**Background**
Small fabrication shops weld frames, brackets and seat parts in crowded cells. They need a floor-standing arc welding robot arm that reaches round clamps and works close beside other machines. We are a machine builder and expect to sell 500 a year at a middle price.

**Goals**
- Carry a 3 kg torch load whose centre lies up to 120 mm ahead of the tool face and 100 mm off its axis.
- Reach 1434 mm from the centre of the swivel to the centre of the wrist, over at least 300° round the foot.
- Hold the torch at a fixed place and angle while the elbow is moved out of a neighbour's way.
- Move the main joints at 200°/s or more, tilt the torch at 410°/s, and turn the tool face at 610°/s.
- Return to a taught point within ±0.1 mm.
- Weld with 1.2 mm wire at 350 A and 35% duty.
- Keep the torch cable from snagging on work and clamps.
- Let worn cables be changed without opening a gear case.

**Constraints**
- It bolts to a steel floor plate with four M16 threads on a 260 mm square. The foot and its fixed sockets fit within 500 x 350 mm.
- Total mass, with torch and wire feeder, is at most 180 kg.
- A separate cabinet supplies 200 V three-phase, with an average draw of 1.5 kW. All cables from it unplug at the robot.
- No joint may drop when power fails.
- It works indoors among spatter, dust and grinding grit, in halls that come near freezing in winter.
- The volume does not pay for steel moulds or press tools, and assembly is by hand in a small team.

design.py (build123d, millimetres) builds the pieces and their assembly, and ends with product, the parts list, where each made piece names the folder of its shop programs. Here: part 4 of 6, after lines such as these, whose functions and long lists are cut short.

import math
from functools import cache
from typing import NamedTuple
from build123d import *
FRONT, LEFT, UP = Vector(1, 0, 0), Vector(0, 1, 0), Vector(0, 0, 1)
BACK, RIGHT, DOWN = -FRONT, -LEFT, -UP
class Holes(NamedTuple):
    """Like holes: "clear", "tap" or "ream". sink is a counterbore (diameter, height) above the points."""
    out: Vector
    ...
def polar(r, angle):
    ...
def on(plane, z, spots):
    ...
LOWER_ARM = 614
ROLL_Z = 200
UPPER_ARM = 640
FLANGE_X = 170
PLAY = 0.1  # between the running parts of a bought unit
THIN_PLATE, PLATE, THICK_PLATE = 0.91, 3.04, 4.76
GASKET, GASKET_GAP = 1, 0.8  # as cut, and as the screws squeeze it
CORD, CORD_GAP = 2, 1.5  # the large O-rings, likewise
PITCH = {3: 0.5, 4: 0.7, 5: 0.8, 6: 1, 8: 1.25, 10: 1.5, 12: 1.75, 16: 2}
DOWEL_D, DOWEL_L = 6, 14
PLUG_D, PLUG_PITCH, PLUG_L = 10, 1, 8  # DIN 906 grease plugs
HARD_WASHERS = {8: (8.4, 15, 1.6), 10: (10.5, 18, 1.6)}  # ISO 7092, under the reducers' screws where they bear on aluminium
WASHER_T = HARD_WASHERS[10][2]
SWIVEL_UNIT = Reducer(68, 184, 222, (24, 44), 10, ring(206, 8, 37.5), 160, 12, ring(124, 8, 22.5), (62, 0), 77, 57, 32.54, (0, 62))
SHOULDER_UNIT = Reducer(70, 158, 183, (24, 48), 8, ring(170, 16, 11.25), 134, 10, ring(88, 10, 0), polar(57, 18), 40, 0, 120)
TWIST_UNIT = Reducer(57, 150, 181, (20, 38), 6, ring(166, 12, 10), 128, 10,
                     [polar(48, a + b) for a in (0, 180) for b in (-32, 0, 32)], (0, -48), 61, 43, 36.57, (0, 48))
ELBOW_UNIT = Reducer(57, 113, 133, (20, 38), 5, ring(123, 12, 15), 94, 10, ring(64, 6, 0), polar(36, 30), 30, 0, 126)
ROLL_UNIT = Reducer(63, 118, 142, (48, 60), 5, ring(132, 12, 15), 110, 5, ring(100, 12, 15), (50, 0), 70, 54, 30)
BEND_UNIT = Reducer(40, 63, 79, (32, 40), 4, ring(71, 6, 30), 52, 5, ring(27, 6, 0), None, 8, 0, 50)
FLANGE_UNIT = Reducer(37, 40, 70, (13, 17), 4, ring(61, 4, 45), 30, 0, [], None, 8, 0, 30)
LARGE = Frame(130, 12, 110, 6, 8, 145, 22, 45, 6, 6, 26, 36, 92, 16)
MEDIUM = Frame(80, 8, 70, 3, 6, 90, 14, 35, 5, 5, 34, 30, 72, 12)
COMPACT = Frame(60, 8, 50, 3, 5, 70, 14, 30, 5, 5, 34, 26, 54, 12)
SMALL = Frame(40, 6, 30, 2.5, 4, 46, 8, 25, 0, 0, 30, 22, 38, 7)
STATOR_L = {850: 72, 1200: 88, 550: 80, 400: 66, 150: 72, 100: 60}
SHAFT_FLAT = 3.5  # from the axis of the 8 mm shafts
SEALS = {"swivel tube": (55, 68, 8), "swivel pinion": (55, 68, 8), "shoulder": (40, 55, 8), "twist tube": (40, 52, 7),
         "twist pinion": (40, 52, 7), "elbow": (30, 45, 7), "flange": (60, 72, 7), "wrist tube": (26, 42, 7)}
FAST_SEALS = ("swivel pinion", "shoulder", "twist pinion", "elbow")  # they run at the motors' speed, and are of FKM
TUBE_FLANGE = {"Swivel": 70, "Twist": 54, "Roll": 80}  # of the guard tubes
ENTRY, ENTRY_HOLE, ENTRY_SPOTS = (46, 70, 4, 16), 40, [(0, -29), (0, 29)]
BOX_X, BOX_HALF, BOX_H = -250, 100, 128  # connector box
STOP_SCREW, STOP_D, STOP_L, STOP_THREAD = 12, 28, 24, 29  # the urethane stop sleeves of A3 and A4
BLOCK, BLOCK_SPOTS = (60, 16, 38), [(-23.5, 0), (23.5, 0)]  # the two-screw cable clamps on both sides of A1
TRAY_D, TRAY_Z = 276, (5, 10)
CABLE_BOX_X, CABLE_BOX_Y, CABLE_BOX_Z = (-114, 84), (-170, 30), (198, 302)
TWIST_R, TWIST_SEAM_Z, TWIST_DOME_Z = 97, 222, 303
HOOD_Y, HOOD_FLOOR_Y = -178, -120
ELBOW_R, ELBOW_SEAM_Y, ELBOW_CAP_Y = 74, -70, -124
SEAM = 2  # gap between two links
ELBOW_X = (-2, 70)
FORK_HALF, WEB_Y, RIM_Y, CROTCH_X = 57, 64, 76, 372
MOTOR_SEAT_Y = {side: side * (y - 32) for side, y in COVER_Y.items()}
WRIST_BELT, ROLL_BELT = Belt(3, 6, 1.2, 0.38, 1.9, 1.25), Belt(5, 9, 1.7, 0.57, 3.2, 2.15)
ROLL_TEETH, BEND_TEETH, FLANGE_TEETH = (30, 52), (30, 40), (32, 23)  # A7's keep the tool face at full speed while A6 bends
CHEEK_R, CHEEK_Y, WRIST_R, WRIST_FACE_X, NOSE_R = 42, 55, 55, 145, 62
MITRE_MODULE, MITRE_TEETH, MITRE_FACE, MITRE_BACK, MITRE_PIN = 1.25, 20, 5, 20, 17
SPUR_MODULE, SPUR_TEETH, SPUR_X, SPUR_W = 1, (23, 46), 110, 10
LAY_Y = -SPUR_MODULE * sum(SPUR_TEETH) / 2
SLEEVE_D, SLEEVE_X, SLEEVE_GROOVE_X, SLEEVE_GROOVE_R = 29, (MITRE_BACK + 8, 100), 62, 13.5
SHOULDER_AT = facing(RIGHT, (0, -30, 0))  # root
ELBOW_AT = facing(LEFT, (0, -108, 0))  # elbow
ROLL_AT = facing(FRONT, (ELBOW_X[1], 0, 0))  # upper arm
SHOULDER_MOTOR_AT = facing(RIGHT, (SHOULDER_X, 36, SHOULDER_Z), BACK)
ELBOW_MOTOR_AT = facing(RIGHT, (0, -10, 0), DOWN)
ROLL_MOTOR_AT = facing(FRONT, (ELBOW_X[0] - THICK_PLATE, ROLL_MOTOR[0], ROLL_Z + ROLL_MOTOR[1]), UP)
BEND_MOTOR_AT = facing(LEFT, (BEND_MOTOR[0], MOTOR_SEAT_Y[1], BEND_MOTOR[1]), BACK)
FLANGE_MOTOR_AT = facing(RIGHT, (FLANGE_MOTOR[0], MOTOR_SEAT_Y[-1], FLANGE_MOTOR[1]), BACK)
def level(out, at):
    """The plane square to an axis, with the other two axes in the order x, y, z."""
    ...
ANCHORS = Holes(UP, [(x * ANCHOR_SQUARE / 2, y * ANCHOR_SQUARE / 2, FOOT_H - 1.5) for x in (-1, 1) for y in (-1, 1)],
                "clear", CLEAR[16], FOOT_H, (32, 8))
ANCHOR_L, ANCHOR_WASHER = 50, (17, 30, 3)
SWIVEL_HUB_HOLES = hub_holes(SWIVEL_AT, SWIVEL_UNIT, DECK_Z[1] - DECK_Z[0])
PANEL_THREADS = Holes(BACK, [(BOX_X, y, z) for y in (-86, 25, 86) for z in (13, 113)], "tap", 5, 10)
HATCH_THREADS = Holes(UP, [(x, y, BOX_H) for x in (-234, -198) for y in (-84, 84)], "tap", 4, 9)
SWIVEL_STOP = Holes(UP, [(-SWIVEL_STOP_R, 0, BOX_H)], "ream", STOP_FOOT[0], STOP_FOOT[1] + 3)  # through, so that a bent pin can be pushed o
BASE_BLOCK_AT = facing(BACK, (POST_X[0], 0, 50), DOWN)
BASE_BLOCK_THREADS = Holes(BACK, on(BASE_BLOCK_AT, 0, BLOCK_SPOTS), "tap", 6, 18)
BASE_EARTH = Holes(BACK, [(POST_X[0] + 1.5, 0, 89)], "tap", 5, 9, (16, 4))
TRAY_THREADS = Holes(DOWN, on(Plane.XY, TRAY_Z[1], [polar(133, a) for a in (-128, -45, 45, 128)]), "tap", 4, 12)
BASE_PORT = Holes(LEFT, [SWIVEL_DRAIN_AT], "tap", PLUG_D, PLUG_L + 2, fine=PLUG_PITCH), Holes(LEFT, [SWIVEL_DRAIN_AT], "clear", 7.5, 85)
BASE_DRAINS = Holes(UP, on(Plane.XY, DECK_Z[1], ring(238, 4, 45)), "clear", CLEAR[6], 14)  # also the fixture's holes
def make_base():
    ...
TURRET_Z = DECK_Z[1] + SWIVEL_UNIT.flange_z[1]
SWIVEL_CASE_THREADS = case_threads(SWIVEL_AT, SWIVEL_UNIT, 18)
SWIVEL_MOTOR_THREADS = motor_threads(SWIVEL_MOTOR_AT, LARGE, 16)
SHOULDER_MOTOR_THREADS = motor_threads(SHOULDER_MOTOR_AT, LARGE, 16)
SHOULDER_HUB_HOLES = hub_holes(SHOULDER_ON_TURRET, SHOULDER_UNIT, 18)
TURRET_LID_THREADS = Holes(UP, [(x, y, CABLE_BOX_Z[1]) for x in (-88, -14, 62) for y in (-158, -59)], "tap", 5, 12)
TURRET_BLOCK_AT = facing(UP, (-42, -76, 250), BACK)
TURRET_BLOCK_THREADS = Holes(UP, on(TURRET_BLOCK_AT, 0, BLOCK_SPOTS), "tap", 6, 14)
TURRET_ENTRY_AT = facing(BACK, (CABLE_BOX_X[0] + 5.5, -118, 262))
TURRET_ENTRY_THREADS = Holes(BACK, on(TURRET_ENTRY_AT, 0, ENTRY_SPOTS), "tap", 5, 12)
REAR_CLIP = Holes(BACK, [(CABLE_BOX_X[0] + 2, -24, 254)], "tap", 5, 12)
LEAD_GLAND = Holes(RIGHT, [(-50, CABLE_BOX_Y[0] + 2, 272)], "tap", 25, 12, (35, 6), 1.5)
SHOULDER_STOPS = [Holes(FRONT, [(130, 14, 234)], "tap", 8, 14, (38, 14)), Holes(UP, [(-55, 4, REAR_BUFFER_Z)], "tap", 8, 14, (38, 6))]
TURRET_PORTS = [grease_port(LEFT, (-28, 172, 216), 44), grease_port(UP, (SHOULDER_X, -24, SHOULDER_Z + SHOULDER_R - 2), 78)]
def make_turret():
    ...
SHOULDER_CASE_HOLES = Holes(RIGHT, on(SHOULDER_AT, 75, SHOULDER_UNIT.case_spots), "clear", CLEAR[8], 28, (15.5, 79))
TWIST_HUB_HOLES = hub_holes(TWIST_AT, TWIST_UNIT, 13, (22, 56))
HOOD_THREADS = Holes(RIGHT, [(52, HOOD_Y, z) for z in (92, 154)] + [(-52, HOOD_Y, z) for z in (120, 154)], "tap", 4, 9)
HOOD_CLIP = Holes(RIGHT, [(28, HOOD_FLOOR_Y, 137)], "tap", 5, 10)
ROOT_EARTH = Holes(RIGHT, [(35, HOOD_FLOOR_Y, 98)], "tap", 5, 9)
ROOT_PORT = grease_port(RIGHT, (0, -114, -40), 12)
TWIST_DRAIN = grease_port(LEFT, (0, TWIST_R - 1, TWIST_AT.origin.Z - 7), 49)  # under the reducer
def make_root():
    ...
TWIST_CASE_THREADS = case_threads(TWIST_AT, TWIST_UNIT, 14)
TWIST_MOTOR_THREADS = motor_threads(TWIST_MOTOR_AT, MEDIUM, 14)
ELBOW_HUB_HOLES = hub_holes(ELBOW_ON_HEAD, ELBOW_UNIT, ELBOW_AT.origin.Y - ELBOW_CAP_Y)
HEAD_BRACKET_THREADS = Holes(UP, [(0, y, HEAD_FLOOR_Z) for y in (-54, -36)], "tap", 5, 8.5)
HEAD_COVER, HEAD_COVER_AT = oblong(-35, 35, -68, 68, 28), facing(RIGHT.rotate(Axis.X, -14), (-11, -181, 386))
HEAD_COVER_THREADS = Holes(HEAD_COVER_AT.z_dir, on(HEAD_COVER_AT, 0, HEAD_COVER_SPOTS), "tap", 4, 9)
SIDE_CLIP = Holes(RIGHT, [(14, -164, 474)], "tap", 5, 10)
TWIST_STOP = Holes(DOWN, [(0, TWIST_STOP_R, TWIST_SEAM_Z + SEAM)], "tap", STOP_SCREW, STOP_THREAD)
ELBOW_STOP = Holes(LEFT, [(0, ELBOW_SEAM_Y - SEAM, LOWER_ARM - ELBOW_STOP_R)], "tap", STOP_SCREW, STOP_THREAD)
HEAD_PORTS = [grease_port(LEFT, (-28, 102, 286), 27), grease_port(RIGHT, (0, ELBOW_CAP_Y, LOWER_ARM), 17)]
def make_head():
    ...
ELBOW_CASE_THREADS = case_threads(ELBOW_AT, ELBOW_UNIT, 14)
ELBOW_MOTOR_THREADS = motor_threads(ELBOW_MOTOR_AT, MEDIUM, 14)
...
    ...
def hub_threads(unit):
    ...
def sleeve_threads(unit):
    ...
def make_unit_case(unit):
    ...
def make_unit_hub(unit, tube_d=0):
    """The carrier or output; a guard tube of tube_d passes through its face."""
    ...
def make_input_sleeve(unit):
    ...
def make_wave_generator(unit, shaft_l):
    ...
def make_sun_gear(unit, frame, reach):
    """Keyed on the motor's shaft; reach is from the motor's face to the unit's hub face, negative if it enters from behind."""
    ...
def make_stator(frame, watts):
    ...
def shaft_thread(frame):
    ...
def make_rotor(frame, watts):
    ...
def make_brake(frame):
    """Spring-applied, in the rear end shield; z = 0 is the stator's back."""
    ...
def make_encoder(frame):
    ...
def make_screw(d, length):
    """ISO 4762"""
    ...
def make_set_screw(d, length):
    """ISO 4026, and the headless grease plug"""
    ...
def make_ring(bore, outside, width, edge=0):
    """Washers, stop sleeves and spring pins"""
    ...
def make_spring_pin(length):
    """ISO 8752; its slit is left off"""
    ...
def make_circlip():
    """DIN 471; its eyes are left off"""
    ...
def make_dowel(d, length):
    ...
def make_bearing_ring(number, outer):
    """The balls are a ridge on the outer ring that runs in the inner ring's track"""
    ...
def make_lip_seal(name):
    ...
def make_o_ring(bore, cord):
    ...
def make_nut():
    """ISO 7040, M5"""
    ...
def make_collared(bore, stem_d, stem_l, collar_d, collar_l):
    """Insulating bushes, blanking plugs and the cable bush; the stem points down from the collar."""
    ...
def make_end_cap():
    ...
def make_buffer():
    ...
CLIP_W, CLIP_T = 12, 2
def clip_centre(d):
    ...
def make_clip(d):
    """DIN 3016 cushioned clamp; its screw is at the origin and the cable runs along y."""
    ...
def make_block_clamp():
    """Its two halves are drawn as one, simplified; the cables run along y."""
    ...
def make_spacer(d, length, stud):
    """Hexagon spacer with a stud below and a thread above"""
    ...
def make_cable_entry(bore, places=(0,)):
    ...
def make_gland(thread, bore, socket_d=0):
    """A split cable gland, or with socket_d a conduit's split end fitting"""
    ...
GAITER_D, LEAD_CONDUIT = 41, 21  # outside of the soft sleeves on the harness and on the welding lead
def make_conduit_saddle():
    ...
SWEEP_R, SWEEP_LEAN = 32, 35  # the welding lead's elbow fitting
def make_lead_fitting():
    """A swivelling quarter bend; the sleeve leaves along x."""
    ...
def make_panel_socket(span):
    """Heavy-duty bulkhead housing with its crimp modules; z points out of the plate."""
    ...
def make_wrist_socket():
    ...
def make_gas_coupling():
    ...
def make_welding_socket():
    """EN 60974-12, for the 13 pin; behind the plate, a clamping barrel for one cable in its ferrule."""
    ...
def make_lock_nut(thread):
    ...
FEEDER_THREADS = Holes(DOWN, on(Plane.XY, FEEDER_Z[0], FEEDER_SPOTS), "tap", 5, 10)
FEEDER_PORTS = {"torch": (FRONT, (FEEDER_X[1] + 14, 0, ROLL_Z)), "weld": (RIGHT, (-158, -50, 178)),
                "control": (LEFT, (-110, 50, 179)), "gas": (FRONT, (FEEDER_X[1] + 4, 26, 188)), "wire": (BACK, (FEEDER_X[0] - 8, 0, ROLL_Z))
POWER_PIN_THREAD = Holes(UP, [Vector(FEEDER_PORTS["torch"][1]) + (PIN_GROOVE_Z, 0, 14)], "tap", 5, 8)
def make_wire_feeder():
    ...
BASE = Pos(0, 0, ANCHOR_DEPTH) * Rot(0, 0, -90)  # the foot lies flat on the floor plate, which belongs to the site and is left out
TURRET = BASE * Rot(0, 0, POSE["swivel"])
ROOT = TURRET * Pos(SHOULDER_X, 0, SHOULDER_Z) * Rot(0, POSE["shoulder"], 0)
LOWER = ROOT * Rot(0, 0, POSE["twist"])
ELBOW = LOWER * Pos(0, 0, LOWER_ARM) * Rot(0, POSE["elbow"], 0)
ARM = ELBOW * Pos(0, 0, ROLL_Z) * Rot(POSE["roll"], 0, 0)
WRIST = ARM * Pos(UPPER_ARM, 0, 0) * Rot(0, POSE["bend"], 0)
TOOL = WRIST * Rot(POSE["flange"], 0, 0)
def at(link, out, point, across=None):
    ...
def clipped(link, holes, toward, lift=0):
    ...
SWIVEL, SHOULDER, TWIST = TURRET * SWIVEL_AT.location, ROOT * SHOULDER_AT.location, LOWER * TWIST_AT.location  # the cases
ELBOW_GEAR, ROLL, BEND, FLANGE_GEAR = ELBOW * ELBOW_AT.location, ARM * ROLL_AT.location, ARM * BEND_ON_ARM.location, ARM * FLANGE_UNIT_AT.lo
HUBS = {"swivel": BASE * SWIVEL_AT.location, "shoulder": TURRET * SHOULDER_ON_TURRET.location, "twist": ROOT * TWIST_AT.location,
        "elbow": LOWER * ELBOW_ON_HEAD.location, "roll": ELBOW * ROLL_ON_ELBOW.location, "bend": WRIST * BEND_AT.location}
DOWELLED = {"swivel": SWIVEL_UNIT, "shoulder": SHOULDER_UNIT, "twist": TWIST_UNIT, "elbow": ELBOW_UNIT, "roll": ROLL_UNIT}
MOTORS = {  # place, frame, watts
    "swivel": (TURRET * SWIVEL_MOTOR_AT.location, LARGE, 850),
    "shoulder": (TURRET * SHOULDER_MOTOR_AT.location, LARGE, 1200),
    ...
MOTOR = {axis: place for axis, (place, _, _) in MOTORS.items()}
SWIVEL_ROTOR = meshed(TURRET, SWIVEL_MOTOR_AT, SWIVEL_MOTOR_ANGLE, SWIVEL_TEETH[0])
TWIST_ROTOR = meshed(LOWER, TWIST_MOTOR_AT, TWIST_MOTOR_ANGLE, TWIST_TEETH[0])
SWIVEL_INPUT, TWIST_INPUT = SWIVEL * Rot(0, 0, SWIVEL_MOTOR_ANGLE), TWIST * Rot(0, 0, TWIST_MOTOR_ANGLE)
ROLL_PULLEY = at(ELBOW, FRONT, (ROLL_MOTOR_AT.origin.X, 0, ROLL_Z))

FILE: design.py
BEND_PULLEY, FLANGE_PULLEY = at(ARM, LEFT, (UPPER_ARM, MOTOR_SEAT_Y[1], 0), BACK), at(ARM, RIGHT, (UPPER_ARM, MOTOR_SEAT_Y[-1], 0), BACK)
PULLEY_THREADS = [(MOTOR["bend"], pulley_thread(BEND_TEETH[0])), (MOTOR["flange"], pulley_thread(FLANGE_TEETH[0])),
                  (BEND_PULLEY, pulley_thread(BEND_TEETH[1])), (FLANGE_PULLEY, pulley_thread(FLANGE_TEETH[1], hub=False))]
RING_ON_PULLEY = Pos(0, 0, WRIST_BELT.toothed_z[1])
NOSE_AXIS, LAY = at(WRIST, FRONT, (0, 0, 0)), at(WRIST, FRONT, (0, LAY_Y, 0), RIGHT)
MITRE = at(WRIST, RIGHT, (0, LAY_Y, 0)) * Rot(0, 0, 180 / MITRE_TEETH)
SHAFT = at(TOOL, FRONT, (0, 0, 0))
TORCH, NECK = SHAFT * Pos(0, 0, FLANGE_X), at(TOOL, FRONT, (FLANGE_X, 0, 0), DOWN)
PANEL_X = BOX_X - GASKET_GAP - THICK_PLATE
SOCKETS = [at(BASE, BACK, (PANEL_X, y, z)) for y, z in ((POWER_Y, PANEL_Z), (SIGNAL_Y, PANEL_Z), WELD_SPOT, GAS_SPOT)]
BOARD_AT = at(BASE, DOWN, (HATCH_X, BOARD_Y, BOX_H - BOARD_GAP))
SADDLE = TURRET * Pos(*SADDLE_AT, CABLE_BOX_Z[1] + PLATE)
LEAD_FITTING = clipped(TURRET, LEAD_GLAND, FRONT) * Rot(0, 0, SWEEP_LEAN)
ELBOW_CAP_AT = at(LOWER, RIGHT, (0, ELBOW_CAP_Y, LOWER_ARM))
WRIST_SOCKETS_AT = [at(ELBOW, BACK, (BACK_X, y, z)) for y, z in WRIST_SOCKETS]
POWER_PIN_AT = at(ELBOW, *FEEDER_PORTS["torch"])
TURRET_ENTRY, BACK_ENTRY = TURRET * TURRET_ENTRY_AT.location, ELBOW * BACK_ENTRY_AT.location
BLOCKS = {"base": BASE * BASE_BLOCK_AT.location, "turret": TURRET * TURRET_BLOCK_AT.location}
O_RINGS = {name: (DOWELLED[name.lower()].case_d - round(2 * CORD_GAP), CORD) for name in ("Swivel", "Shoulder", "Twist", "Elbow")}  # bore and cord
O_RINGS |= {f"{name} tube": (d - 2 * CORD, CORD) for name, d in TUBE_FLANGE.items()} | {"Socket": STEM_RING, "Neck": PLUG_RING}
O_RINGS |= {"Nose": (NOSE_SPIGOT - round(2 * CORD_GAP), CORD), "Trunnion": (FLANGE_UNIT.case_d, CORD), "Wrist tube": WRIST_TUBE_RING}

# What the cable clamps grip, and the spacers under some of them
ARM_BUNDLE_D, TWIST_SLEEVE_D, LEAD_CLAMP_D, BRANCH_D, MOTOR_LEAD_D, GLAND_BORE, SPACER_L = 16, 17, BATTERY_D, 11, 7, 8.2, 25
CLIPS = {
    "battery": (BATTERY_D, at(BASE, DOWN, (*BATTERY_SCREW, BOX_H), BACK)),
    "rear": (BRANCH_D, clipped(TURRET, REAR_CLIP, UP)),
    "hood": (GAITER_D, clipped(ROOT, HOOD_CLIP, BACK)),
    "lead": (LEAD_CONDUIT, at(ROOT, RIGHT, (LEAD_CLIP_SPOT[0], HOOD_Y - PLATE, LEAD_CLIP_SPOT[1]), FRONT.rotate(Axis.Y, -15))),
    "head": (TWIST_SLEEVE_D, clipped(LOWER, HEAD_CLIP, RIGHT)),
    "side": (GAITER_D, clipped(LOWER, SIDE_CLIP, BACK)),
    "elbow": (ARM_BUNDLE_D, clipped(ELBOW, ELBOW_CLIP, UP)),
    "roll": (MOTOR_LEAD_D, clipped(ELBOW, BRACKET_CLIP, BACK)),
    "roll motor": (MOTOR_LEAD_D, at(MOTOR["roll"], DOWN, (*ROLL_CLIP_SPOT, 0), Vector(polar(1, 120)))),
    "wrist": (BRANCH_D, clipped(ELBOW, WRIST_CLIP, Vector(0, 0.5, 0.87), 2 * SPACER_L)),
    "lead end": (LEAD_CLAMP_D, clipped(ELBOW_CAP_AT, CAP_CLIP, Vector(polar(1, 175)), SPACER_L)),
    "wing": (LEAD_CLAMP_D, clipped(ELBOW, WING_CLIP, Vector(polar(1, 185)))),
}


def seats(place, holes, grip=0):
    return [place * seat for seat in holes.seats(grip)]


def spread(place, z, spots):
    return [place * Pos(u, v, z) for u, v in spots]


def tube_ends(place, profile):
    return [place * Pos(0, 0, TUBE_FOOT) * Rot(180, 0, 0), place * Pos(0, 0, profile[-1][1])]


def clip_screws(*names):
    return [CLIPS[name][1] * Pos(0, 0, CLIP_T) for name in names]


BATTERY_AT = at(CLIPS["battery"][1], LEFT, clip_centre(BATTERY_D) + RIGHT * BATTERY_L / 2)
# The reducers' and the stops' screws are class 12.9. Those with hardened washers are tightened to 57 N m (M10) and 25 N m (M8),
# which puts 200 MPa at most on the aluminium. Every thread in metal that has no lock nut or lock washer is set with thread locker,
# the set screws and the bearing nut too, and the carriers' faces get liquid gasket.
SCREWS = {  # each set's body, thread, length and seats
    "swivel hub": ("base", 12, 35, seats(BASE, SWIVEL_HUB_HOLES)),
    "tray": ("base", 4, 12, seats(BASE, TRAY_THREADS, TRAY_Z[1] - TRAY_Z[0])),
    "panel": ("base", 5, 12, seats(BASE, PANEL_THREADS, GASKET_GAP + THICK_PLATE)),
    "sockets": ("base", 4, 8, [seat for place, span in zip(SOCKETS, HOUSINGS.values()) for seat in spread(place, 4, housing_spots(span))]),
    "hatch": ("base", 4, 10, seats(BASE, HATCH_THREADS, PLATE)),
    "board": ("base", 3, 6, spread(BOARD_AT, BOARD[2], BOARD_SPOTS)),
    "battery clip": ("base", 5, 12, [BASE * Pos(*BATTERY_SCREW, BOX_H + PLATE)]),
    "base block": ("base", 6, 50, seats(BASE, BASE_BLOCK_THREADS, BLOCK[2])),
    "earth": ("base", 5, 8, seats(BASE, BASE_EARTH, 1)),
    "swivel case": ("turret", 10, 35, seats(TURRET, SWIVEL_CASE_THREADS, 20)),
    "swivel motor": ("turret", 8, 25, seats(TURRET, SWIVEL_MOTOR_THREADS, LARGE.flange)),
    "swivel wheel": ("swivel input", 4, 16, seats(SWIVEL_INPUT, sleeve_threads(SWIVEL_UNIT), 7)),
    "swivel pinion": ("swivel rotor", 6, 16, [SWIVEL_ROTOR * Pos(0, 0, LARGE.shaft_l + 4)]),
    "shoulder hub": ("turret", 10, 35, seats(TURRET, SHOULDER_HUB_HOLES, WASHER_T)),
    "shoulder motor": ("turret", 8, 25, seats(TURRET, SHOULDER_MOTOR_THREADS, LARGE.flange)),
    "shoulder sun": ("shoulder rotor", 6, 20, [MOTOR["shoulder"] * Pos(0, 0, LARGE.shaft_l + 9)]),
    "turret lid": ("turret", 5, 10, seats(TURRET, TURRET_LID_THREADS, PLATE)),
    "saddle": ("turret", 5, 8, spread(SADDLE, 4, SADDLE_SPOTS)),
    "turret entry": ("turret", 5, 12, seats(TURRET, TURRET_ENTRY_THREADS, ENTRY[2])),
    "turret block": ("turret", 6, 50, seats(TURRET, TURRET_BLOCK_THREADS, BLOCK[2])),
    "rear clip": ("turret", 5, 10, clip_screws("rear")),
    "shoulder case": ("root", 8, 40, seats(ROOT, SHOULDER_CASE_HOLES, WASHER_T)),
    "twist hub": ("root", 10, 30, seats(ROOT, TWIST_HUB_HOLES, WASHER_T)),
    "hood": ("root", 4, 10, seats(ROOT, HOOD_THREADS, PLATE)),
    "hood clip": ("root", 5, 10, clip_screws("hood")),
    "root earth": ("root", 5, 8, seats(ROOT, ROOT_EARTH, 1)),
    "lead clip": ("root", 5, 12, clip_screws("lead")),
    "twist case": ("head", 6, 30, seats(LOWER, TWIST_CASE_THREADS, 18)),
    "twist motor": ("head", 6, 20, seats(LOWER, TWIST_MOTOR_THREADS, MEDIUM.flange)),
    "twist wheel": ("twist input", 4, 16, seats(TWIST_INPUT, sleeve_threads(TWIST_UNIT), 7)),
    "twist pinion": ("twist rotor", 5, 16, [TWIST_ROTOR * Pos(0, 0, MEDIUM.shaft_l + 4)]),
    "twist stop": ("head", STOP_SCREW, 50, seats(LOWER, TWIST_STOP, STOP_L)),
    "elbow stop": ("head", STOP_SCREW, 50, seats(LOWER, ELBOW_STOP, STOP_L)),
    "elbow hub": ("head", 10, 30, seats(LOWER, ELBOW_HUB_HOLES, WASHER_T)),
    "cap": ("head", 4, 20, seats(ELBOW_CAP_AT, ELBOW_CAP_HOLES)),
    "head bracket": ("head", 5, 10, seats(LOWER, HEAD_BRACKET_THREADS, PLATE)),
    "head clip": ("head", 5, 6, clip_screws("head")),
    "head cover": ("head", 4, 10, seats(LOWER, HEAD_COVER_THREADS, PLATE)),
    "side clip": ("head", 5, 10, clip_screws("side")),
    "elbow case": ("elbow", 5, 30, seats(ELBOW, ELBOW_CASE_THREADS, 18)),
    "elbow motor": ("elbow", 6, 20, seats(ELBOW, ELBOW_MOTOR_THREADS, MEDIUM.flange)),
    "elbow sun": ("elbow rotor", 5, 20, [MOTOR["elbow"] * Pos(0, 0, MEDIUM.shaft_l + 9)]),
    "roll hub": ("elbow", 5, 16, seats(ELBOW, ROLL_HUB_HOLES)),
    "roll plate": ("elbow", 5, 12, seats(ELBOW, ROLL_PLATE_THREADS, THICK_PLATE)),
    "roll motor": ("elbow", 5, 12, [at(MOTOR["roll"], DOWN, (u, v, -COMPACT.flange)) for u, v in COMPACT.spots]),
    "roll motor pulley": ("roll rotor", 5, 16, [MOTOR["roll"] * Pos(0, 0, COMPACT.shaft_l + 4)]),
    "roll motor clip": ("elbow", 5, 6, clip_screws("roll motor")),
    "roll pulley": ("roll input", 4, 55, seats(ROLL_PULLEY, ROLL_PULLEY_HOLES)),
    "back cover": ("elbow", 5, 12, seats(ELBOW, BACK_THREADS, GASKET_GAP + PLATE)),
    "back entry": ("elbow", 5, 8, seats(ELBOW, BACK_ENTRY_THREADS, ENTRY[2])),
    "wrist sockets": ("elbow", 3, 6, [seat for place in WRIST_SOCKETS_AT for seat in spread(place, 3, WRIST_SOCKET_SPOTS)]),
    "bracket": ("elbow", 5, 16, [at(ELBOW, BACK, (BACK_X - THICK_PLATE, y, z)) for y, z in BRACKET_SPOTS]),
    "feeder": ("elbow", 5, 20, seats(ELBOW, FEEDER_THREADS, FEEDER_Z[0] - BRACKET_Z[1] + THICK_PLATE + 1)),
    "elbow clip": ("elbow", 5, 10, clip_screws("elbow")),
    "roll clip": ("elbow", 5, 16, clip_screws("roll")),
    "wing clip": ("elbow", 5, 16, clip_screws("wing")),
    "wrist clip": ("elbow", 5, 10, clip_screws("wrist")),
    "lead end clip": ("head", 5, 10, clip_screws("lead end")),
    "roll case": ("arm", 5, 25, seats(ARM, ROLL_CASE_THREADS, 12)),
    "bend motor": ("arm", 4, 8, spread(MOTOR["bend"], PLATE, SMALL.spots)),
    "flange motor": ("arm", 4, 8, spread(MOTOR["flange"], PLATE, SMALL.spots)),
    "bend plate": ("arm", 4, 10, seats(ARM, BEND_PLATE_THREADS, PLATE)),
    "flange plate": ("arm", 4, 10, seats(ARM, FLANGE_PLATE_THREADS, PLATE)),
    "bend case": ("arm", 4, 14, seats(ARM, BEND_CASE_THREADS, 8)),
    "trunnion": ("arm", 4, 14, seats(ARM, TRUNNION_THREADS, 8)),
    "left cover": ("arm", 4, 16, seats(ARM, cover_cuts(1)["screw notches"])),
    "right cover": ("arm", 4, 16, seats(ARM, cover_cuts(-1)["screw notches"])),
    "bend hub": ("wrist", 5, 12, seats(WRIST, BEND_HUB_HOLES)),
    "nose": ("wrist", 4, 16, seats(NOSE_AXIS, NOSE_HOLES)),
    "retainer": ("wrist", 4, 12, seats(NOSE_AXIS, RETAINER_HOLES)),
    "torch flange": ("tool", 4, 16, seats(TORCH, TORCH_FLANGE_HOLES)),
    "sensor": ("tool", 5, 16, seats(TORCH, SENSOR_THREADS, 6)),
    "neck socket": ("tool", 4, 16, seats(NECK, MOUNT_THREADS, 7)),
}
PLUGS = {name: seats(link, port[0])[0] for name, link, port in (  # each gear case is filled on one side of its gears and drained on the other
    ("swivel fill", TURRET, TURRET_PORTS[0]), ("swivel drain", BASE, BASE_PORT),
    ("shoulder fill", TURRET, TURRET_PORTS[1]), ("shoulder drain", ROOT, ROOT_PORT),
    ("twist fill", LOWER, HEAD_PORTS[0]), ("twist drain", ROOT, TWIST_DRAIN), ("elbow fill", ELBOW, ELBOW_PORT), ("elbow drain", LOWER, HEAD_PORTS[1]),
    ("flange fill", WRIST, WRIST_PORTS[0]), ("flange drain", WRIST, WRIST_PORTS[1]))}
WASHERS = {d: [(name, seat * Pos(0, 0, -WASHER_T)) for name in names for seat in SCREWS[name][3]]
           for d, names in ((8, ["shoulder case"]), (10, ["shoulder hub", "twist hub", "elbow hub"]))}
GRIPS = {"battery clip": PLATE + CLIP_T, "lead clip": PLATE + CLIP_T, "bracket": PLATE + THICK_PLATE,
         "roll clip": THICK_PLATE + CLIP_T, "wing clip": THICK_PLATE + CLIP_T}  # the screws that go through sheet into lock nuts
NUTS = [(name, seat * Pos(0, 0, -grip) * Rot(180, 0, 0)) for name, grip in GRIPS.items() for seat in SCREWS[name][3]]


def screws(d, length):
    return [seat * make_screw(d, length) for _, *size, places in SCREWS.values() if size == [d, length] for seat in places]


def screwed(*names):
    """The copies that make up these sets of screws."""
    found, count = [], {}
    for name, (_, d, length, places) in SCREWS.items():
        first = count.get((d, length), 0)
        count[d, length] = first + len(places)
        if name in names:
            found += [f"Screw M{d}x{length}-{first + k + 1}" for k in range(len(places))]
    return found


def nuts(name):
    return [f"Nut M5-{k + 1}" for k, (screw, _) in enumerate(NUTS) if screw == name]


def washers(name):
    return [f"Hard washer M{d}-{k + 1}" for d, places in WASHERS.items() for k, (screw, _) in enumerate(places) if screw == name]


def plugs(*names):
    return [f"Grease plug-{list(PLUGS).index(name) + 1}" for name in names]


def clips(d):
    return [place * make_clip(d) for size, place in CLIPS.values() if size == d]


def clip(name):
    d = CLIPS[name][0]
    return f"Clamp {d:.0f}-{[n for n in CLIPS if CLIPS[n][0] == d].index(name) + 1}"


def motor_back(axis):
    place, frame, watts = MOTORS[axis]
    return place * Pos(0, 0, -frame.flange - STATOR_L[watts])


def motor_backs(watts):
    return [motor_back(axis) for axis in MOTORS if MOTORS[axis][2] == watts]


def copies(piece, count):
    return [f"{piece}-{k + 1}" for k in range(count)]


if __name__ == "__main__":
    stator_550, rotor_550, wrist_plate = make_stator(MEDIUM, 550), make_rotor(MEDIUM, 550), make_wrist_motor_plate()
    mitre_gear, cover_gasket, buffer = make_mitre_gear(), make_cover_gasket(), make_buffer()
    swivel_bush, twist_bush = make_tube_bush(SWIVEL_BUSH), make_tube_bush(TWIST_BUSH)
    assembly = Compound(children=[
        BASE * make_base(),  # Base-1
        TURRET * make_turret(),  # Turret-1
        ROOT * make_root(),  # Lower arm root-1
        LOWER * make_head(),  # Lower arm head-1
        ELBOW * make_elbow(),  # Elbow housing-1
        ARM * make_arm(),  # Upper arm-1
        WRIST * make_wrist(),  # Wrist body-1
        ARM * make_side_cover(1),  # Left cover-1
        ARM * make_side_cover(-1),  # Right cover-1
        *[ARM * level(RIGHT, y).location * cover_gasket for y in (RIM_Y + GASKET, -RIM_Y)],  # Cover gasket
        ELBOW_CAP_AT * make_elbow_cap(),  # Elbow cap-1
        *[seat * make_collared(0, CAP_PORT.d + 0.4, 5, 16, 1.5) for seat in seats(ELBOW_CAP_AT, CAP_PORT)],  # Cap plug
        BASE * level(BACK, PANEL_X).location * make_connector_plate(),  # Connector plate-1
        BASE * level(BACK, BOX_X - GASKET).location * make_panel_gasket(),  # Connector gasket-1
        BASE * Pos(0, 0, BOX_H) * make_battery_lid(),  # Battery lid-1
        BASE * Pos(0, 0, TRAY_Z[0]) * make_loop_tray(),  # Loop tray-1
        TURRET * Pos(0, 0, CABLE_BOX_Z[1]) * make_turret_lid(),  # Turret lid-1
        ROOT * level(RIGHT, HOOD_Y).location * make_hood_cover(),  # Hood cover-1
        LOWER * HEAD_COVER_AT.location * make_head_cover(),  # Head cover-1
        ELBOW * level(BACK, BACK_X).location * make_back_cover(),  # Back cover-1
        ELBOW * level(BACK, ELBOW_X[0] - GASKET).location * make_back_gasket(),  # Back gasket-1

        SWIVEL * make_unit_case(SWIVEL_UNIT),  # Swivel reducer case-1
        HUBS["swivel"] * make_unit_hub(SWIVEL_UNIT, SEALS["swivel tube"][0]),  # Swivel reducer carrier-1
        SWIVEL_INPUT * make_input_sleeve(SWIVEL_UNIT),  # Swivel reducer input-1
        SWIVEL_INPUT * Pos(0, 0, SWIVEL_UNIT.length + 2) * make_wheel(*SWIVEL_WHEEL),  # Swivel wheel-1
        SWIVEL_ROTOR * make_pinion(SWIVEL_PINION),  # Swivel pinion-1
        SWIVEL_ROTOR * Pos(0, 0, LARGE.shaft_l + 1) * make_ring(6.4, 32, 3),  # End washer 32-1
        HUBS["swivel"] * make_guard_tube(SWIVEL_TUBE),  # Swivel guard tube-1
        *[place * swivel_bush for place in tube_ends(HUBS["swivel"], SWIVEL_TUBE)],  # Swivel tube bush
        TURRET * Pos(0, 0, TURRET_Z + 54) * Rot(180, 0, 0) * make_lip_seal("swivel tube"),  # Swivel tube seal-1
        MOTOR["swivel"] * Pos(0, 0, 11) * make_lip_seal("swivel pinion"),  # Swivel pinion seal-1
        MOTOR["swivel"] * make_stator(LARGE, 850),  # Stator 850 W-1
        SWIVEL_ROTOR * make_rotor(LARGE, 850),  # Rotor 850 W-1

        SHOULDER * make_unit_case(SHOULDER_UNIT),  # Shoulder reducer case-1
        HUBS["shoulder"] * make_unit_hub(SHOULDER_UNIT),  # Shoulder reducer carrier-1
        MOTOR["shoulder"] * make_sun_gear(SHOULDER_UNIT, LARGE, SHOULDER_MOTOR_AT.origin.Y - SHOULDER_AT.origin.Y),  # Shoulder reducer input-1
        MOTOR["shoulder"] * Pos(0, 0, 48) * make_lip_seal("shoulder"),  # Shoulder seal-1
        MOTOR["shoulder"] * make_stator(LARGE, 1200),  # Stator 1200 W-1
        MOTOR["shoulder"] * make_rotor(LARGE, 1200),  # Rotor 1200 W-1

        TWIST * make_unit_case(TWIST_UNIT),  # Twist reducer case-1
        HUBS["twist"] * make_unit_hub(TWIST_UNIT, SEALS["twist tube"][0]),  # Twist reducer carrier-1
        TWIST_INPUT * make_input_sleeve(TWIST_UNIT),  # Twist reducer input-1
        TWIST_INPUT * Pos(0, 0, TWIST_UNIT.length + 2) * make_wheel(*TWIST_WHEEL),  # Twist wheel-1
        TWIST_ROTOR * make_pinion(TWIST_PINION),  # Twist pinion-1
        TWIST_ROTOR * Pos(0, 0, MEDIUM.shaft_l + 1) * make_ring(5.3, 21, 3),  # End washer 21-1
        HUBS["twist"] * make_guard_tube(TWIST_TUBE),  # Twist guard tube-1
        *[place * twist_bush for place in tube_ends(HUBS["twist"], TWIST_TUBE)],  # Twist tube bush
        LOWER * Pos(0, 0, TWIST_SEAM_Z + SEAM + 73) * Rot(180, 0, 0) * make_lip_seal("twist tube"),  # Twist tube seal-1
        MOTOR["twist"] * Pos(0, 0, 8) * make_lip_seal("twist pinion"),  # Twist pinion seal-1
        *[MOTOR[axis] * stator_550 for axis in ("twist", "elbow")],  # Stator 550 W
        *[place * rotor_550 for place in (TWIST_ROTOR, MOTOR["elbow"])],  # Rotor 550 W

        ELBOW_GEAR * make_unit_case(ELBOW_UNIT),  # Elbow reducer case-1
        HUBS["elbow"] * make_unit_hub(ELBOW_UNIT),  # Elbow reducer carrier-1
        MOTOR["elbow"] * make_sun_gear(ELBOW_UNIT, MEDIUM, ELBOW_AT.origin.Y - ELBOW_MOTOR_AT.origin.Y),  # Elbow reducer input-1
        MOTOR["elbow"] * Pos(0, 0, 10) * make_lip_seal("elbow"),  # Elbow seal-1

        ROLL * make_unit_case(ROLL_UNIT),  # Roll reducer case-1
        HUBS["roll"] * make_unit_hub(ROLL_UNIT),  # Roll reducer carrier-1
        HUBS["roll"] * make_input_sleeve(ROLL_UNIT),  # Roll reducer input-1

        ROLL * Pos(0, 0, ROLL_UNIT.length) * Rot(180, 0, 0) * make_guard_tube(ROLL_TUBE),  # Roll guard tube-1
        ROLL_PULLEY * make_roll_pulley(),  # Roll pulley-1
        MOTOR["roll"] * make_roll_motor_pulley(),  # Roll motor pulley-1
        MOTOR["roll"] * Pos(0, 0, COMPACT.shaft_l + 1) * make_ring(5.3, 21, 3),  # End washer 21-2
        MOTOR["roll"] * make_belt(ROLL_BELT, ROLL_MOTOR_AT, ROLL_TEETH, (0, 0, ROLL_Z)),  # Roll belt-1
        MOTOR["roll"] * make_roll_motor_plate(),  # Roll motor plate-1
        MOTOR["roll"] * make_stator(COMPACT, 400),  # Stator 400 W-1
        MOTOR["roll"] * make_rotor(COMPACT, 400),  # Rotor 400 W-1

        MOTOR["bend"] * make_stator(SMALL, 150),  # Stator 150 W-1
        MOTOR["bend"] * make_rotor(SMALL, 150),  # Rotor 150 W-1
        MOTOR["flange"] * make_stator(SMALL, 100),  # Stator 100 W-1
        MOTOR["flange"] * make_rotor(SMALL, 100),  # Rotor 100 W-1
        *[MOTOR[axis] * wrist_plate for axis in ("bend", "flange")],  # Wrist motor plate
        MOTOR["bend"] * make_pulley(BEND_TEETH[0]),  # Bend motor pulley-1
        MOTOR["flange"] * make_pulley(FLANGE_TEETH[0]),  # Flange motor pulley-1
        MOTOR["bend"] * make_belt(WRIST_BELT, BEND_MOTOR_AT, BEND_TEETH, (UPPER_ARM, 0, 0)),  # Bend belt-1
        MOTOR["flange"] * make_belt(WRIST_BELT, FLANGE_MOTOR_AT, FLANGE_TEETH, (UPPER_ARM, 0, 0)),  # Flange belt-1
        BEND_PULLEY * make_pulley(BEND_TEETH[1]),  # Bend pulley-1
        FLANGE_PULLEY * make_pulley(FLANGE_TEETH[1], hub=False),  # Flange pulley-1
        MOTOR["bend"] * RING_ON_PULLEY * make_pulley_ring(BEND_TEETH[0]),  # Bend motor ring-1
        MOTOR["flange"] * RING_ON_PULLEY * make_pulley_ring(FLANGE_TEETH[0]),  # Flange motor ring-1
        BEND_PULLEY * RING_ON_PULLEY * make_pulley_ring(BEND_TEETH[1]),  # Bend pulley ring-1
        FLANGE_PULLEY * RING_ON_PULLEY * make_pulley_ring(FLANGE_TEETH[1]),  # Flange pulley ring-1
        *[at(place, FRONT, (SHAFT_FLAT + 5, 0, hole.points[0][2])) * make_set_screw(3, 5) for place, hole in PULLEY_THREADS],  # Set screw M3x5
        BEND * make_unit_case(BEND_UNIT),  # Bend reducer case-1
        HUBS["bend"] * make_unit_hub(BEND_UNIT),  # Bend reducer carrier-1
        BEND * Rot(0, 0, 180) * make_wave_generator(BEND_UNIT, 14),  # Bend reducer input-1
        FLANGE_GEAR * make_unit_case(FLANGE_UNIT),  # Flange reducer case-1
        MITRE * Pos(0, 0, CHEEK_Y + LAY_Y) * make_unit_hub(FLANGE_UNIT),  # Flange reducer carrier-1
        FLANGE_GEAR * Rot(0, 0, 180) * make_wave_generator(FLANGE_UNIT, 10),  # Flange reducer input-1
        FLANGE_GEAR * make_trunnion(),  # Trunnion-1
        FLANGE_GEAR * Pos(0, 0, TRUNNION_RECESS_Z + CORD_GAP / 2) * make_o_ring(*O_RINGS["Trunnion"]),  # Trunnion O-ring-1
        FLANGE_GEAR * Pos(0, 0, -7) * make_bearing_ring(6808, False),  # Cheek bearing inner-1
        FLANGE_GEAR * Pos(0, 0, -7) * make_bearing_ring(6808, True),  # Cheek bearing outer-1
        at(WRIST, RIGHT, (0, END_CAP_Y, 0)) * make_end_cap(),  # End cap-1
        *[place * mitre_gear for place in (MITRE, LAY)],  # Mitre gear
        *[at(place, LEFT, (0, -9, MITRE_PIN)) * make_spring_pin(18) for place in (MITRE, LAY)],  # Spring pin
        LAY * make_lay_shaft(),  # Lay shaft-1
        LAY * make_lay_sleeve(),  # Lay sleeve-1
        LAY * make_disc_springs(),  # Disc springs-1
        *[LAY * Pos(0, 0, x) * make_bearing_ring(6800, False) for x in (SLEEVE_X[0], SLEEVE_X[1] - 5)],  # Lay bearing inner
        *[LAY * Pos(0, 0, x) * make_bearing_ring(6800, True) for x in (SLEEVE_X[0], SLEEVE_X[1] - 5)],  # Lay bearing outer
        *[seat * make_set_screw(5, 8) for seat in seats(WRIST, SLEEVE_THREAD) + seats(ELBOW, POWER_PIN_THREAD)],  # Set screw M5x8
        NOSE_AXIS * make_wrist_nose(),  # Wrist nose-1
        NOSE_AXIS * Pos(0, 0, NOSE_RING_X) * make_o_ring(*O_RINGS["Nose"]),  # Nose O-ring-1
        NOSE_AXIS * make_guard_tube(WRIST_TUBE),  # Wrist guard tube-1
        NOSE_AXIS * Pos(0, 0, sum(WRIST_TUBE_GROOVE) / 2) * make_o_ring(*O_RINGS["Wrist tube"]),  # Wrist tube O-ring-1
        at(WRIST, BACK, (WRIST_TUBE_X[0], 0, 0)) * make_tube_bush(WRIST_BUSH),  # Wrist tube bush-1
        NOSE_AXIS * make_bearing_retainer(),  # Bearing retainer-1
        *[NOSE_AXIS * Pos(0, 0, x) * make_bearing_ring(7810, False) for x in (PAIR_X[1] - 7, PAIR_X[0])],  # Flange bearing inner
        *[NOSE_AXIS * Pos(0, 0, x) * make_bearing_ring(7810, True) for x in (PAIR_X[1] - 7, PAIR_X[0])],  # Flange bearing outer
        NOSE_AXIS * Pos(0, 0, NOSE_X[1]) * Rot(180, 0, 0) * make_lip_seal("flange"),  # Flange seal-1
        SHAFT * make_flange_shaft(),  # Flange shaft-1
        SHAFT * make_scissor_gear(),  # Scissor gear-1
        SHAFT * make_scissor_spring(),  # Scissor spring-1
        SHAFT * Pos(*SCISSOR_PINS[0], SPUR_X - SCISSOR_WIRE) * make_dowel(PIN_D, 12),  # Long scissor pin-1
        SHAFT * Pos(*SCISSOR_PINS[1], SPUR_X - SCISSOR_WIRE) * make_spring_pin(8),  # Short scissor pin-1
        SHAFT * Pos(0, 0, CIRCLIP_X + PLAY) * make_circlip(),  # Circlip-1
        SHAFT * Pos(0, 0, TUBE_SEAL_X + SEALS["wrist tube"][2]) * Rot(180, 0, 0) * make_lip_seal("wrist tube"),  # Wrist tube seal-1
        SHAFT * make_bearing_nut(),  # Bearing nut-1
        *[seat * make_collared(0, 7, 6, 9, 1.5) for holes in ARM_HOLDS for seat in seats(ARM, holes)],  # Blanking plug
        at(ARM, BACK, (205, 0, 0)) * make_collared(28, 39, 7, 41.6, 2),  # Cable bush-1
        at(ARM, BACK, (ROLL_AT.origin.X + ROLL_UNIT.length - ROLL_TUBE[-1][1], 0, 0)) * make_tube_bush(ROLL_BUSH),  # Tube bush-1

        *[place * make_brake(LARGE) for place in motor_backs(850)],  # Brake A1
        *[place * make_brake(LARGE) for place in motor_backs(1200)],  # Brake A2
        *[place * make_brake(MEDIUM) for place in motor_backs(550)],  # Brake A3 A4
        *[place * make_brake(COMPACT) for place in motor_backs(400)],  # Brake A5
        *[place * make_brake(SMALL) for place in motor_backs(150)],  # Brake A6
        *[place * make_brake(SMALL) for place in motor_backs(100)],  # Brake A7
        *[place * make_encoder(LARGE) for place in motor_backs(850)],  # Encoder A1
        *[place * make_encoder(LARGE) for place in motor_backs(1200)],  # Encoder A2
        *[place * make_encoder(MEDIUM) for place in motor_backs(550)],  # Encoder A3 A4
        *[place * make_encoder(COMPACT) for place in motor_backs(400)],  # Encoder A5
        *[place * make_encoder(SMALL) for place in motor_backs(150)],  # Encoder A6
        *[place * make_encoder(SMALL) for place in motor_backs(100)],  # Encoder A7
        SWIVEL * Pos(0, 0, o_ring_z(SWIVEL_UNIT)) * make_o_ring(*O_RINGS["Swivel"]),  # Swivel O-ring-1
        SHOULDER * Pos(0, 0, o_ring_z(SHOULDER_UNIT)) * make_o_ring(*O_RINGS["Shoulder"]),  # Shoulder O-ring-1
        TWIST * Pos(0, 0, o_ring_z(TWIST_UNIT)) * make_o_ring(*O_RINGS["Twist"]),  # Twist O-ring-1
        ELBOW_GEAR * Pos(0, 0, o_ring_z(ELBOW_UNIT)) * make_o_ring(*O_RINGS["Elbow"]),  # Elbow O-ring-1
        HUBS["swivel"] * Pos(0, 0, -CORD_GAP / 2) * make_o_ring(*O_RINGS["Swivel tube"]),  # Swivel tube O-ring-1
        HUBS["twist"] * Pos(0, 0, -CORD_GAP / 2) * make_o_ring(*O_RINGS["Twist tube"]),  # Twist tube O-ring-1
        ROLL * Pos(0, 0, ROLL_UNIT.length + CORD_GAP / 2) * make_o_ring(*O_RINGS["Roll tube"]),  # Roll tube O-ring-1
        *[HUBS[axis] * Pos(*unit.dowel_spot, -DOWEL_L / 2) * make_dowel(DOWEL_D, DOWEL_L) for axis, unit in DOWELLED.items()],  # Dowel
        *[seat * make_set_screw(PLUG_D, PLUG_L) for seat in PLUGS.values()],  # Grease plug
        *[seat * make_collared(0, 7, 6, 10, 1.5) for seat in seats(BASE, BASE_DRAINS, -1)],  # Drain filter
        *[seat * make_stop_pin() for seat in seats(BASE, SWIVEL_STOP)],  # Stop pin
        *[seat * make_pin_buffer() for seat in seats(BASE, SWIVEL_STOP)],  # Stop pin buffer
        *[seat * make_ring(STOP_SCREW + 0.2, STOP_D, STOP_L, 1) for seat in seats(LOWER, TWIST_STOP) + seats(LOWER, ELBOW_STOP)],  # Stop sleeve
        *[place * make_ring(*HARD_WASHERS[8]) for _, place in WASHERS[8]],  # Hard washer M8
        *[place * make_ring(*HARD_WASHERS[10]) for _, place in WASHERS[10]],  # Hard washer M10
        *[seat * make_ring(*ANCHOR_WASHER) for seat in seats(BASE, ANCHORS)],  # Anchor washer
        *[seat * make_screw(16, ANCHOR_L) for seat in seats(BASE, ANCHORS, ANCHOR_WASHER[2])],  # Anchor bolt
        *[seat * buffer for stop in SHOULDER_STOPS for seat in seats(TURRET, stop)],  # Shoulder buffer

        TORCH * make_union_body(),  # Union body-1
        TORCH * make_union_spindle(),  # Union spindle-1
        POWER_PIN_AT * make_power_pin(),  # Power pin-1
        TORCH * Pos(*TOOL_PIN, -5) * make_dowel(4, 10),  # Tool pin-1
        TORCH * make_torch_flange(),  # Torch flange-1
        TORCH * make_sensor_housing(),  # Shock sensor-1
        NECK * make_sensor_mount(),  # Sensor mount-1
        NECK * make_neck_socket(),  # Neck socket-1
        NECK * Pos(0, 0, sum(STEM_GROOVE) / 2) * make_o_ring(*O_RINGS["Socket"]),  # Socket O-ring-1
        NECK * Pos(0, 0, sum(PLUG_GROOVE) / 2) * make_o_ring(*O_RINGS["Neck"]),  # Neck O-ring-1
        NECK * make_neck_liner(),  # Neck liner-1
        NECK * make_torch_ring(),  # Torch ring-1
        NECK * make_torch_body(),  # Torch body-1
        NECK * make_neck_nut(),  # Neck nut-1
        NECK * make_neck_conductor(),  # Neck conductor-1
        NECK * make_neck_insulation(),  # Neck insulation-1
        NECK * make_neck_jacket(),  # Neck jacket-1
        NECK * NECK_TIP * make_tip_holder(),  # Tip holder-1
        NECK * NECK_TIP * make_contact_tip(),  # Contact tip-1
        NECK * NECK_TIP * make_nozzle_insulator(),  # Nozzle insulator-1
        NECK * NECK_TIP * make_nozzle(),  # Nozzle-1
        ELBOW * make_feeder_bracket(),  # Feeder bracket-1
        ELBOW * Pos(0, 0, BRACKET_Z[1]) * make_feeder_insulator(),  # Feeder insulator-1
        ELBOW * make_wire_feeder(),  # Wire feeder-1
        *[seat * Pos(0, 0, -1) * make_collared(5.3, 8, 4.5, 15, 1) for seat in SCREWS["feeder"][3]],  # Insulating bush

        SOCKETS[0] * make_panel_socket(HOUSINGS[POWER_Y]),  # Power socket-1
        SOCKETS[1] * make_panel_socket(HOUSINGS[SIGNAL_Y]),  # Signal socket-1
        SOCKETS[2] * make_welding_socket(),  # Welding socket-1
        SOCKETS[2] * Pos(0, 0, -THICK_PLATE - 5) * make_lock_nut(WELD_THREAD),  # Lock nut M25-1
        SOCKETS[3] * make_gas_coupling(),  # Gas coupling-1
        WRIST_SOCKETS_AT[0] * make_wrist_socket(),  # Wrist power socket-1
        WRIST_SOCKETS_AT[1] * make_wrist_socket(),  # Wrist signal socket-1
        SOCKETS[3] * Pos(0, 0, -THICK_PLATE - 5) * make_lock_nut(16),  # Lock nut M16-1
        *[seat * make_ring(5.3, 10, 1) for seat in seats(BASE, BASE_EARTH) + seats(ROOT, ROOT_EARTH)],  # Earth washer
        BOARD_AT * make_battery_board(),  # Battery board-1
        *[place * make_spacer(3, BOARD_GAP, 3) for place in spread(BOARD_AT, -BOARD_GAP, BOARD_SPOTS)],  # Board spacer
        BATTERY_AT * make_dowel(BATTERY_D, BATTERY_L),  # Battery-1
        CLIPS["lead end"][1] * Pos(0, 0, -SPACER_L) * make_spacer(5, SPACER_L, 6),  # Clamp spacer-1
        LOWER * make_head_bracket(),  # Head bracket-1
        CLIPS["wrist"][1] * Pos(0, 0, -2 * SPACER_L) * make_spacer(5, 2 * SPACER_L, 6),  # Long spacer-1
        *[place * make_block_clamp() for place in BLOCKS.values()],  # Block clamp
        *clips(GAITER_D),  # Clamp 41
        *clips(LEAD_CONDUIT),  # Clamp 21
        *clips(BATTERY_D),  # Clamp 14
        *clips(TWIST_SLEEVE_D),  # Clamp 17
        *clips(ARM_BUNDLE_D),  # Clamp 16
        *clips(BRANCH_D),  # Clamp 11
        *clips(MOTOR_LEAD_D),  # Clamp 7
        SADDLE * make_conduit_saddle(),  # Conduit saddle-1
        *[seat * make_gland(32, 24, GAITER_D) for seat in seats(ELBOW, CONDUIT_GLAND)],  # Elbow conduit fitting
        LEAD_FITTING * make_lead_fitting(),  # Lead conduit fitting-1
        *[seat * make_gland(ELBOW_GLAND.d, GLAND_BORE) for seat in seats(ELBOW, ELBOW_GLAND)],  # Gland M32
        TURRET_ENTRY * make_cable_entry(BRANCH_D),  # Turret cable entry-1
        BACK_ENTRY * make_cable_entry(GLAND_BORE, BACK_ENTRY_BORES),  # Back cable entry-1
        *[place * make_nut() for _, place in NUTS],  # Nut M5

        *screws(3, 6),  # Screw M3x6
        *screws(4, 8),  # Screw M4x8
        *screws(4, 10),  # Screw M4x10
        *screws(4, 12),  # Screw M4x12
        *screws(4, 14),  # Screw M4x14
        *screws(4, 16),  # Screw M4x16
        *screws(4, 20),  # Screw M4x20
        *screws(4, 55),  # Screw M4x55
        *screws(5, 6),  # Screw M5x6
        *screws(5, 8),  # Screw M5x8
        *screws(5, 10),  # Screw M5x10
        *screws(5, 12),  # Screw M5x12
        *screws(5, 16),  # Screw M5x16
        *screws(5, 20),  # Screw M5x20
        *screws(5, 25),  # Screw M5x25
        *screws(5, 30),  # Screw M5x30
        *screws(6, 16),  # Screw M6x16
        *screws(6, 20),  # Screw M6x20
        *screws(6, 30),  # Screw M6x30
        *screws(6, 50),  # Screw M6x50
        *screws(8, 25),  # Screw M8x25
        *screws(8, 40),  # Screw M8x40
        *screws(10, 30),  # Screw M10x30
        *screws(10, 35),  # Screw M10x35
        *screws(12, 35),  # Screw M12x35
        *screws(12, 50),  # Screw M12x50
    ])

    # The cast links come heat-treated to T6 from the foundry; the material names only their alloy
    WHITE, ALLOY, BAR, GEAR_STEEL, SHEET = "#f1f2ee paint", "aluminium A356", "aluminium 6061-T6", "case-hardening steel 16MnCr5", "steel DC01"

    def thread(male, d, z0, z1, pitch=None):
        return {"male": male, "d": d, "pitch": pitch or PITCH[d], "from": [0, 0, z0], "to": [0, 0, z1]}

    def tapped(*sets):
        return [{"male": False, "d": h.d, "pitch": h.pitch, "from": Vector(p), "to": Vector(p) - h.out * h.depth} for h in sets for p in h.points]

    def bought(name, grams, finish="steel", *threads, **more):
        return {"bought": name, "grams": grams, "finish": finish, **({"threads": list(threads)} if threads else {}), **more}

    MADE = [  # material, finish, pieces
        ("cast iron", WHITE, ["Base"]),
        (ALLOY, WHITE, ["Turret", "Lower arm root", "Lower arm head", "Elbow housing", "Upper arm", "Wrist body", "Left cover", "Right cover"]),
        (BAR, WHITE, ["Elbow cap", "Wrist nose"]),
        (SHEET, WHITE, ["Battery lid", "Turret lid", "Hood cover", "Head cover"]),
        ("mild steel S235", WHITE, ["Connector plate", "Back cover", "Roll motor plate"]),
        ("mild steel S235", "black paint", ["Feeder bracket"]),
        (SHEET, "black paint", ["Head bracket"]),
        (SHEET, "zinc steel", ["Wrist motor plate", "Bend motor ring", "Flange motor ring", "Bend pulley ring", "Flange pulley ring"]),
        ("structural steel S355", "blackened steel", ["Stop pin"]),
        ("rubber NBR", "black rubber", ["Cover gasket", "Connector gasket", "Back gasket"]),
        (GEAR_STEEL, "steel", ["Swivel wheel", "Swivel pinion", "Twist wheel", "Twist pinion", "Lay shaft", "Scissor gear"]),
        ("alloy steel 42CrMo4", "blackened steel", ["Flange shaft"]),
        ("spring steel", "steel", ["Scissor spring"]),
        ("steel C45", "blackened steel", ["Swivel guard tube", "Twist guard tube", "Wrist guard tube", "Trunnion", "Bearing nut", "Bearing retainer"]),
        (BAR, "aluminium", ["Roll guard tube", "Roll pulley", "Roll motor pulley", "Bend motor pulley", "Flange motor pulley", "Bend pulley", "Flange pulley",
                            "Lay sleeve", "Torch ring"]),
        ("phenolic laminate", "black plastic", ["Torch flange", "Torch body"]),
        ("acetal (POM)", "black plastic", ["Feeder insulator", "Loop tray", "Swivel tube bush", "Twist tube bush", "Tube bush", "Wrist tube bush"]),
        ("brass C360", "brass", ["Neck socket", "Tip holder"]),
        ("copper", "nickel", ["Nozzle"]),
        ("FR4", "green plastic", ["Battery board"]),
    ]
    pieces = {name: {"folder": name.lower().replace(" ", "_"), "material": material, "finish": finish} for material, finish, names in MADE for name in names}
    for name, male, threads in (("Neck socket", True, [(SOCKET_THREAD, SOCKET_THREAD_Z)]), ("Torch body", False, [(SOCKET_THREAD, BODY_THREAD_Z)]),
                                ("Tip holder", True, [(HOLDER_THREAD, HOLDER_THREAD_Z), (INSULATOR_THREAD, INSULATOR_THREAD_Z)]),
                                ("Nozzle", False, [(NOZZLE_THREAD, NOZZLE_THREAD_Z)]), ("Flange shaft", True, [(SHAFT_THREAD, SHAFT_THREAD_X)]),
                                ("Bearing nut", False, [(SHAFT_THREAD, (BEARING_NUT[0][1], BEARING_NUT[-1][1]))])):
        pieces[name]["threads"] = [thread(male, d, *span, pitch) for (d, pitch), span in threads]
    for name in ("Bend motor pulley", "Flange motor pulley", "Bend pulley", "Flange pulley"):
        pieces[name]["set"] = True

    UNITS = {  # unit, trade name, grams of case, carrier and input
        "Swivel": (SWIVEL_UNIT, "hollow cycloidal reducer size 50C with angular contact main bearings", 5600, 8000, 1000),
        "Shoulder": (SHOULDER_UNIT, "cycloidal reducer size 60N, ratio 121, with angular contact main bearings", 3500, 4950, 450),
        "Twist": (TWIST_UNIT, "hollow cycloidal reducer size 27C with angular contact main bearings", 3300, 4600, 600),
        "Elbow": (ELBOW_UNIT, "cycloidal reducer size 25N, ratio 126, with angular contact main bearings", 1600, 2020, 180),
        "Roll": (ROLL_UNIT, "sealed large-bore hollow strain wave reducer size 32, ratio 30, with crossed roller bearing", 800, 1750, 550),
        "Bend": (BEND_UNIT, "high-torque strain wave reducer size 17, ratio 50, with crossed roller bearing and input shaft", 300, 320, 60),
        "Flange": (FLANGE_UNIT, "sealed strain wave reducer size 11, ratio 30, for 8500 rpm, with input and output shafts in their own bearings", 130, 115, 25),
    }
    for name, (unit, trade, case, hub, fast) in UNITS.items():
        pieces[f"{name} reducer case"] = bought(trade, case, "steel", *(tapped(case_holes(unit)) if unit is SHOULDER_UNIT else []))
        pieces[f"{name} reducer carrier"] = bought(trade, hub, "steel", *(tapped(hub_threads(unit)) if unit.hub_spots else []))
        pieces[f"{name} reducer input"] = bought(trade, fast, "steel", *(tapped(sleeve_threads(unit)) if unit.bore else []))
    MOTOR_TYPES = {  # watts: frame, axes, rated torque in N m, top speed, the brake's torque, grams of stator, rotor, brake and encoder
        850: (LARGE, "A1", 5.4, 4500, 12, 3700, 1500, 1200, 350), 1200: (LARGE, "A2", 7.6, 4500, 12, 4800, 1900, 1200, 350),
        550: (MEDIUM, "A3 A4", 1.75, 6000, 3.2, 1550, 650, 550, 180), 400: (COMPACT, "A5", 1.27, 6000, 1.3, 900, 330, 380, 90),
        150: (SMALL, "A6", 0.48, 6000, 0.5, 380, 140, 190, 50), 100: (SMALL, "A7", 0.32, 6000, 0.5, 300, 110, 190, 50)}
    for watts, (frame, axes, rated, rpm, torque, stator, rotor, brake, encoder) in MOTOR_TYPES.items():
        trade = f"AC servo motor 200 V {watts} W, {rated} N m, to {rpm} rpm, {frame.side} mm flange, with {torque} N m holding brake and 17 bit absolute encoder"
        flange_threads = Holes(UP, on(Plane.XY, 0, frame.spots), "tap", frame.screw, frame.flange)
        pieces[f"Stator {watts} W"] = bought(trade, stator, "black paint", *(tapped(flange_threads) if frame is SMALL else []))
        pieces[f"Rotor {watts} W"] = bought(trade, rotor, "steel", *(tapped(shaft_thread(frame)) if frame.key else []))
        pieces[f"Brake {axes}"] = bought(trade, brake, "black paint")
        pieces[f"Encoder {axes}"] = bought(trade, encoder, "black plastic")
    for name, (bore, outside, width) in SEALS.items():
        rubber = "FKM" if name in FAST_SEALS else "NBR"
        pieces[f"{name.capitalize()} seal"] = bought(f"radial lip seal {bore}x{outside}x{width} {rubber}", round(outside / 4), "black rubber",
                                                     material=f"rubber {rubber}")
    for name, (bore, cord) in O_RINGS.items():
        pieces[f"{name} O-ring"] = {"bought": f"ORING {bore}x{cord}"}
    for side in ("inner", "outer"):
        pieces[f"Lay bearing {side}"] = {"bought": "BEARING 6800"}
        pieces[f"Cheek bearing {side}"] = bought("ball bearing 6808-2RS 40x52x7", 16)
        pieces[f"Flange bearing {side}"] = bought("angular contact ball bearing 7810 50x65x7, matched for light preload", 26)
    for _, d, length, _ in SCREWS.values():
        pieces[f"Screw M{d}x{length}"] = {"bought": f"ISO4762 M{d}x{length}", "finish": "blackened steel" if d > 8 else "zinc steel"}
    for d, _ in CLIPS.values():
        pieces[f"Clamp {d:.0f}"] = bought(f"cushioned cable clamp DIN 3016, {d} mm", round(d), "zinc steel")
    for d, size in HARD_WASHERS.items():
        pieces[f"Hard washer M{d}"] = bought("hardened washer ISO 7092 {}x{}x{}, 300 HV".format(*size), d / 5, "blackened steel")

    UNION = "insulated ball-bearing rotary union on a MIG torch cable, 350 A, with wire guide, sealed M30 nose and two slip rings"
    SENSOR = "torch shock sensor 24 V with sprung mount, gives way at 12 N m, with insulated core for wire, gas and current"
    SWAN_NECK = "air-cooled MIG swan neck 350 A, 35 degrees: copper conductor, glass-silicone sleeve, dead steel jacket and insulated brass nut"
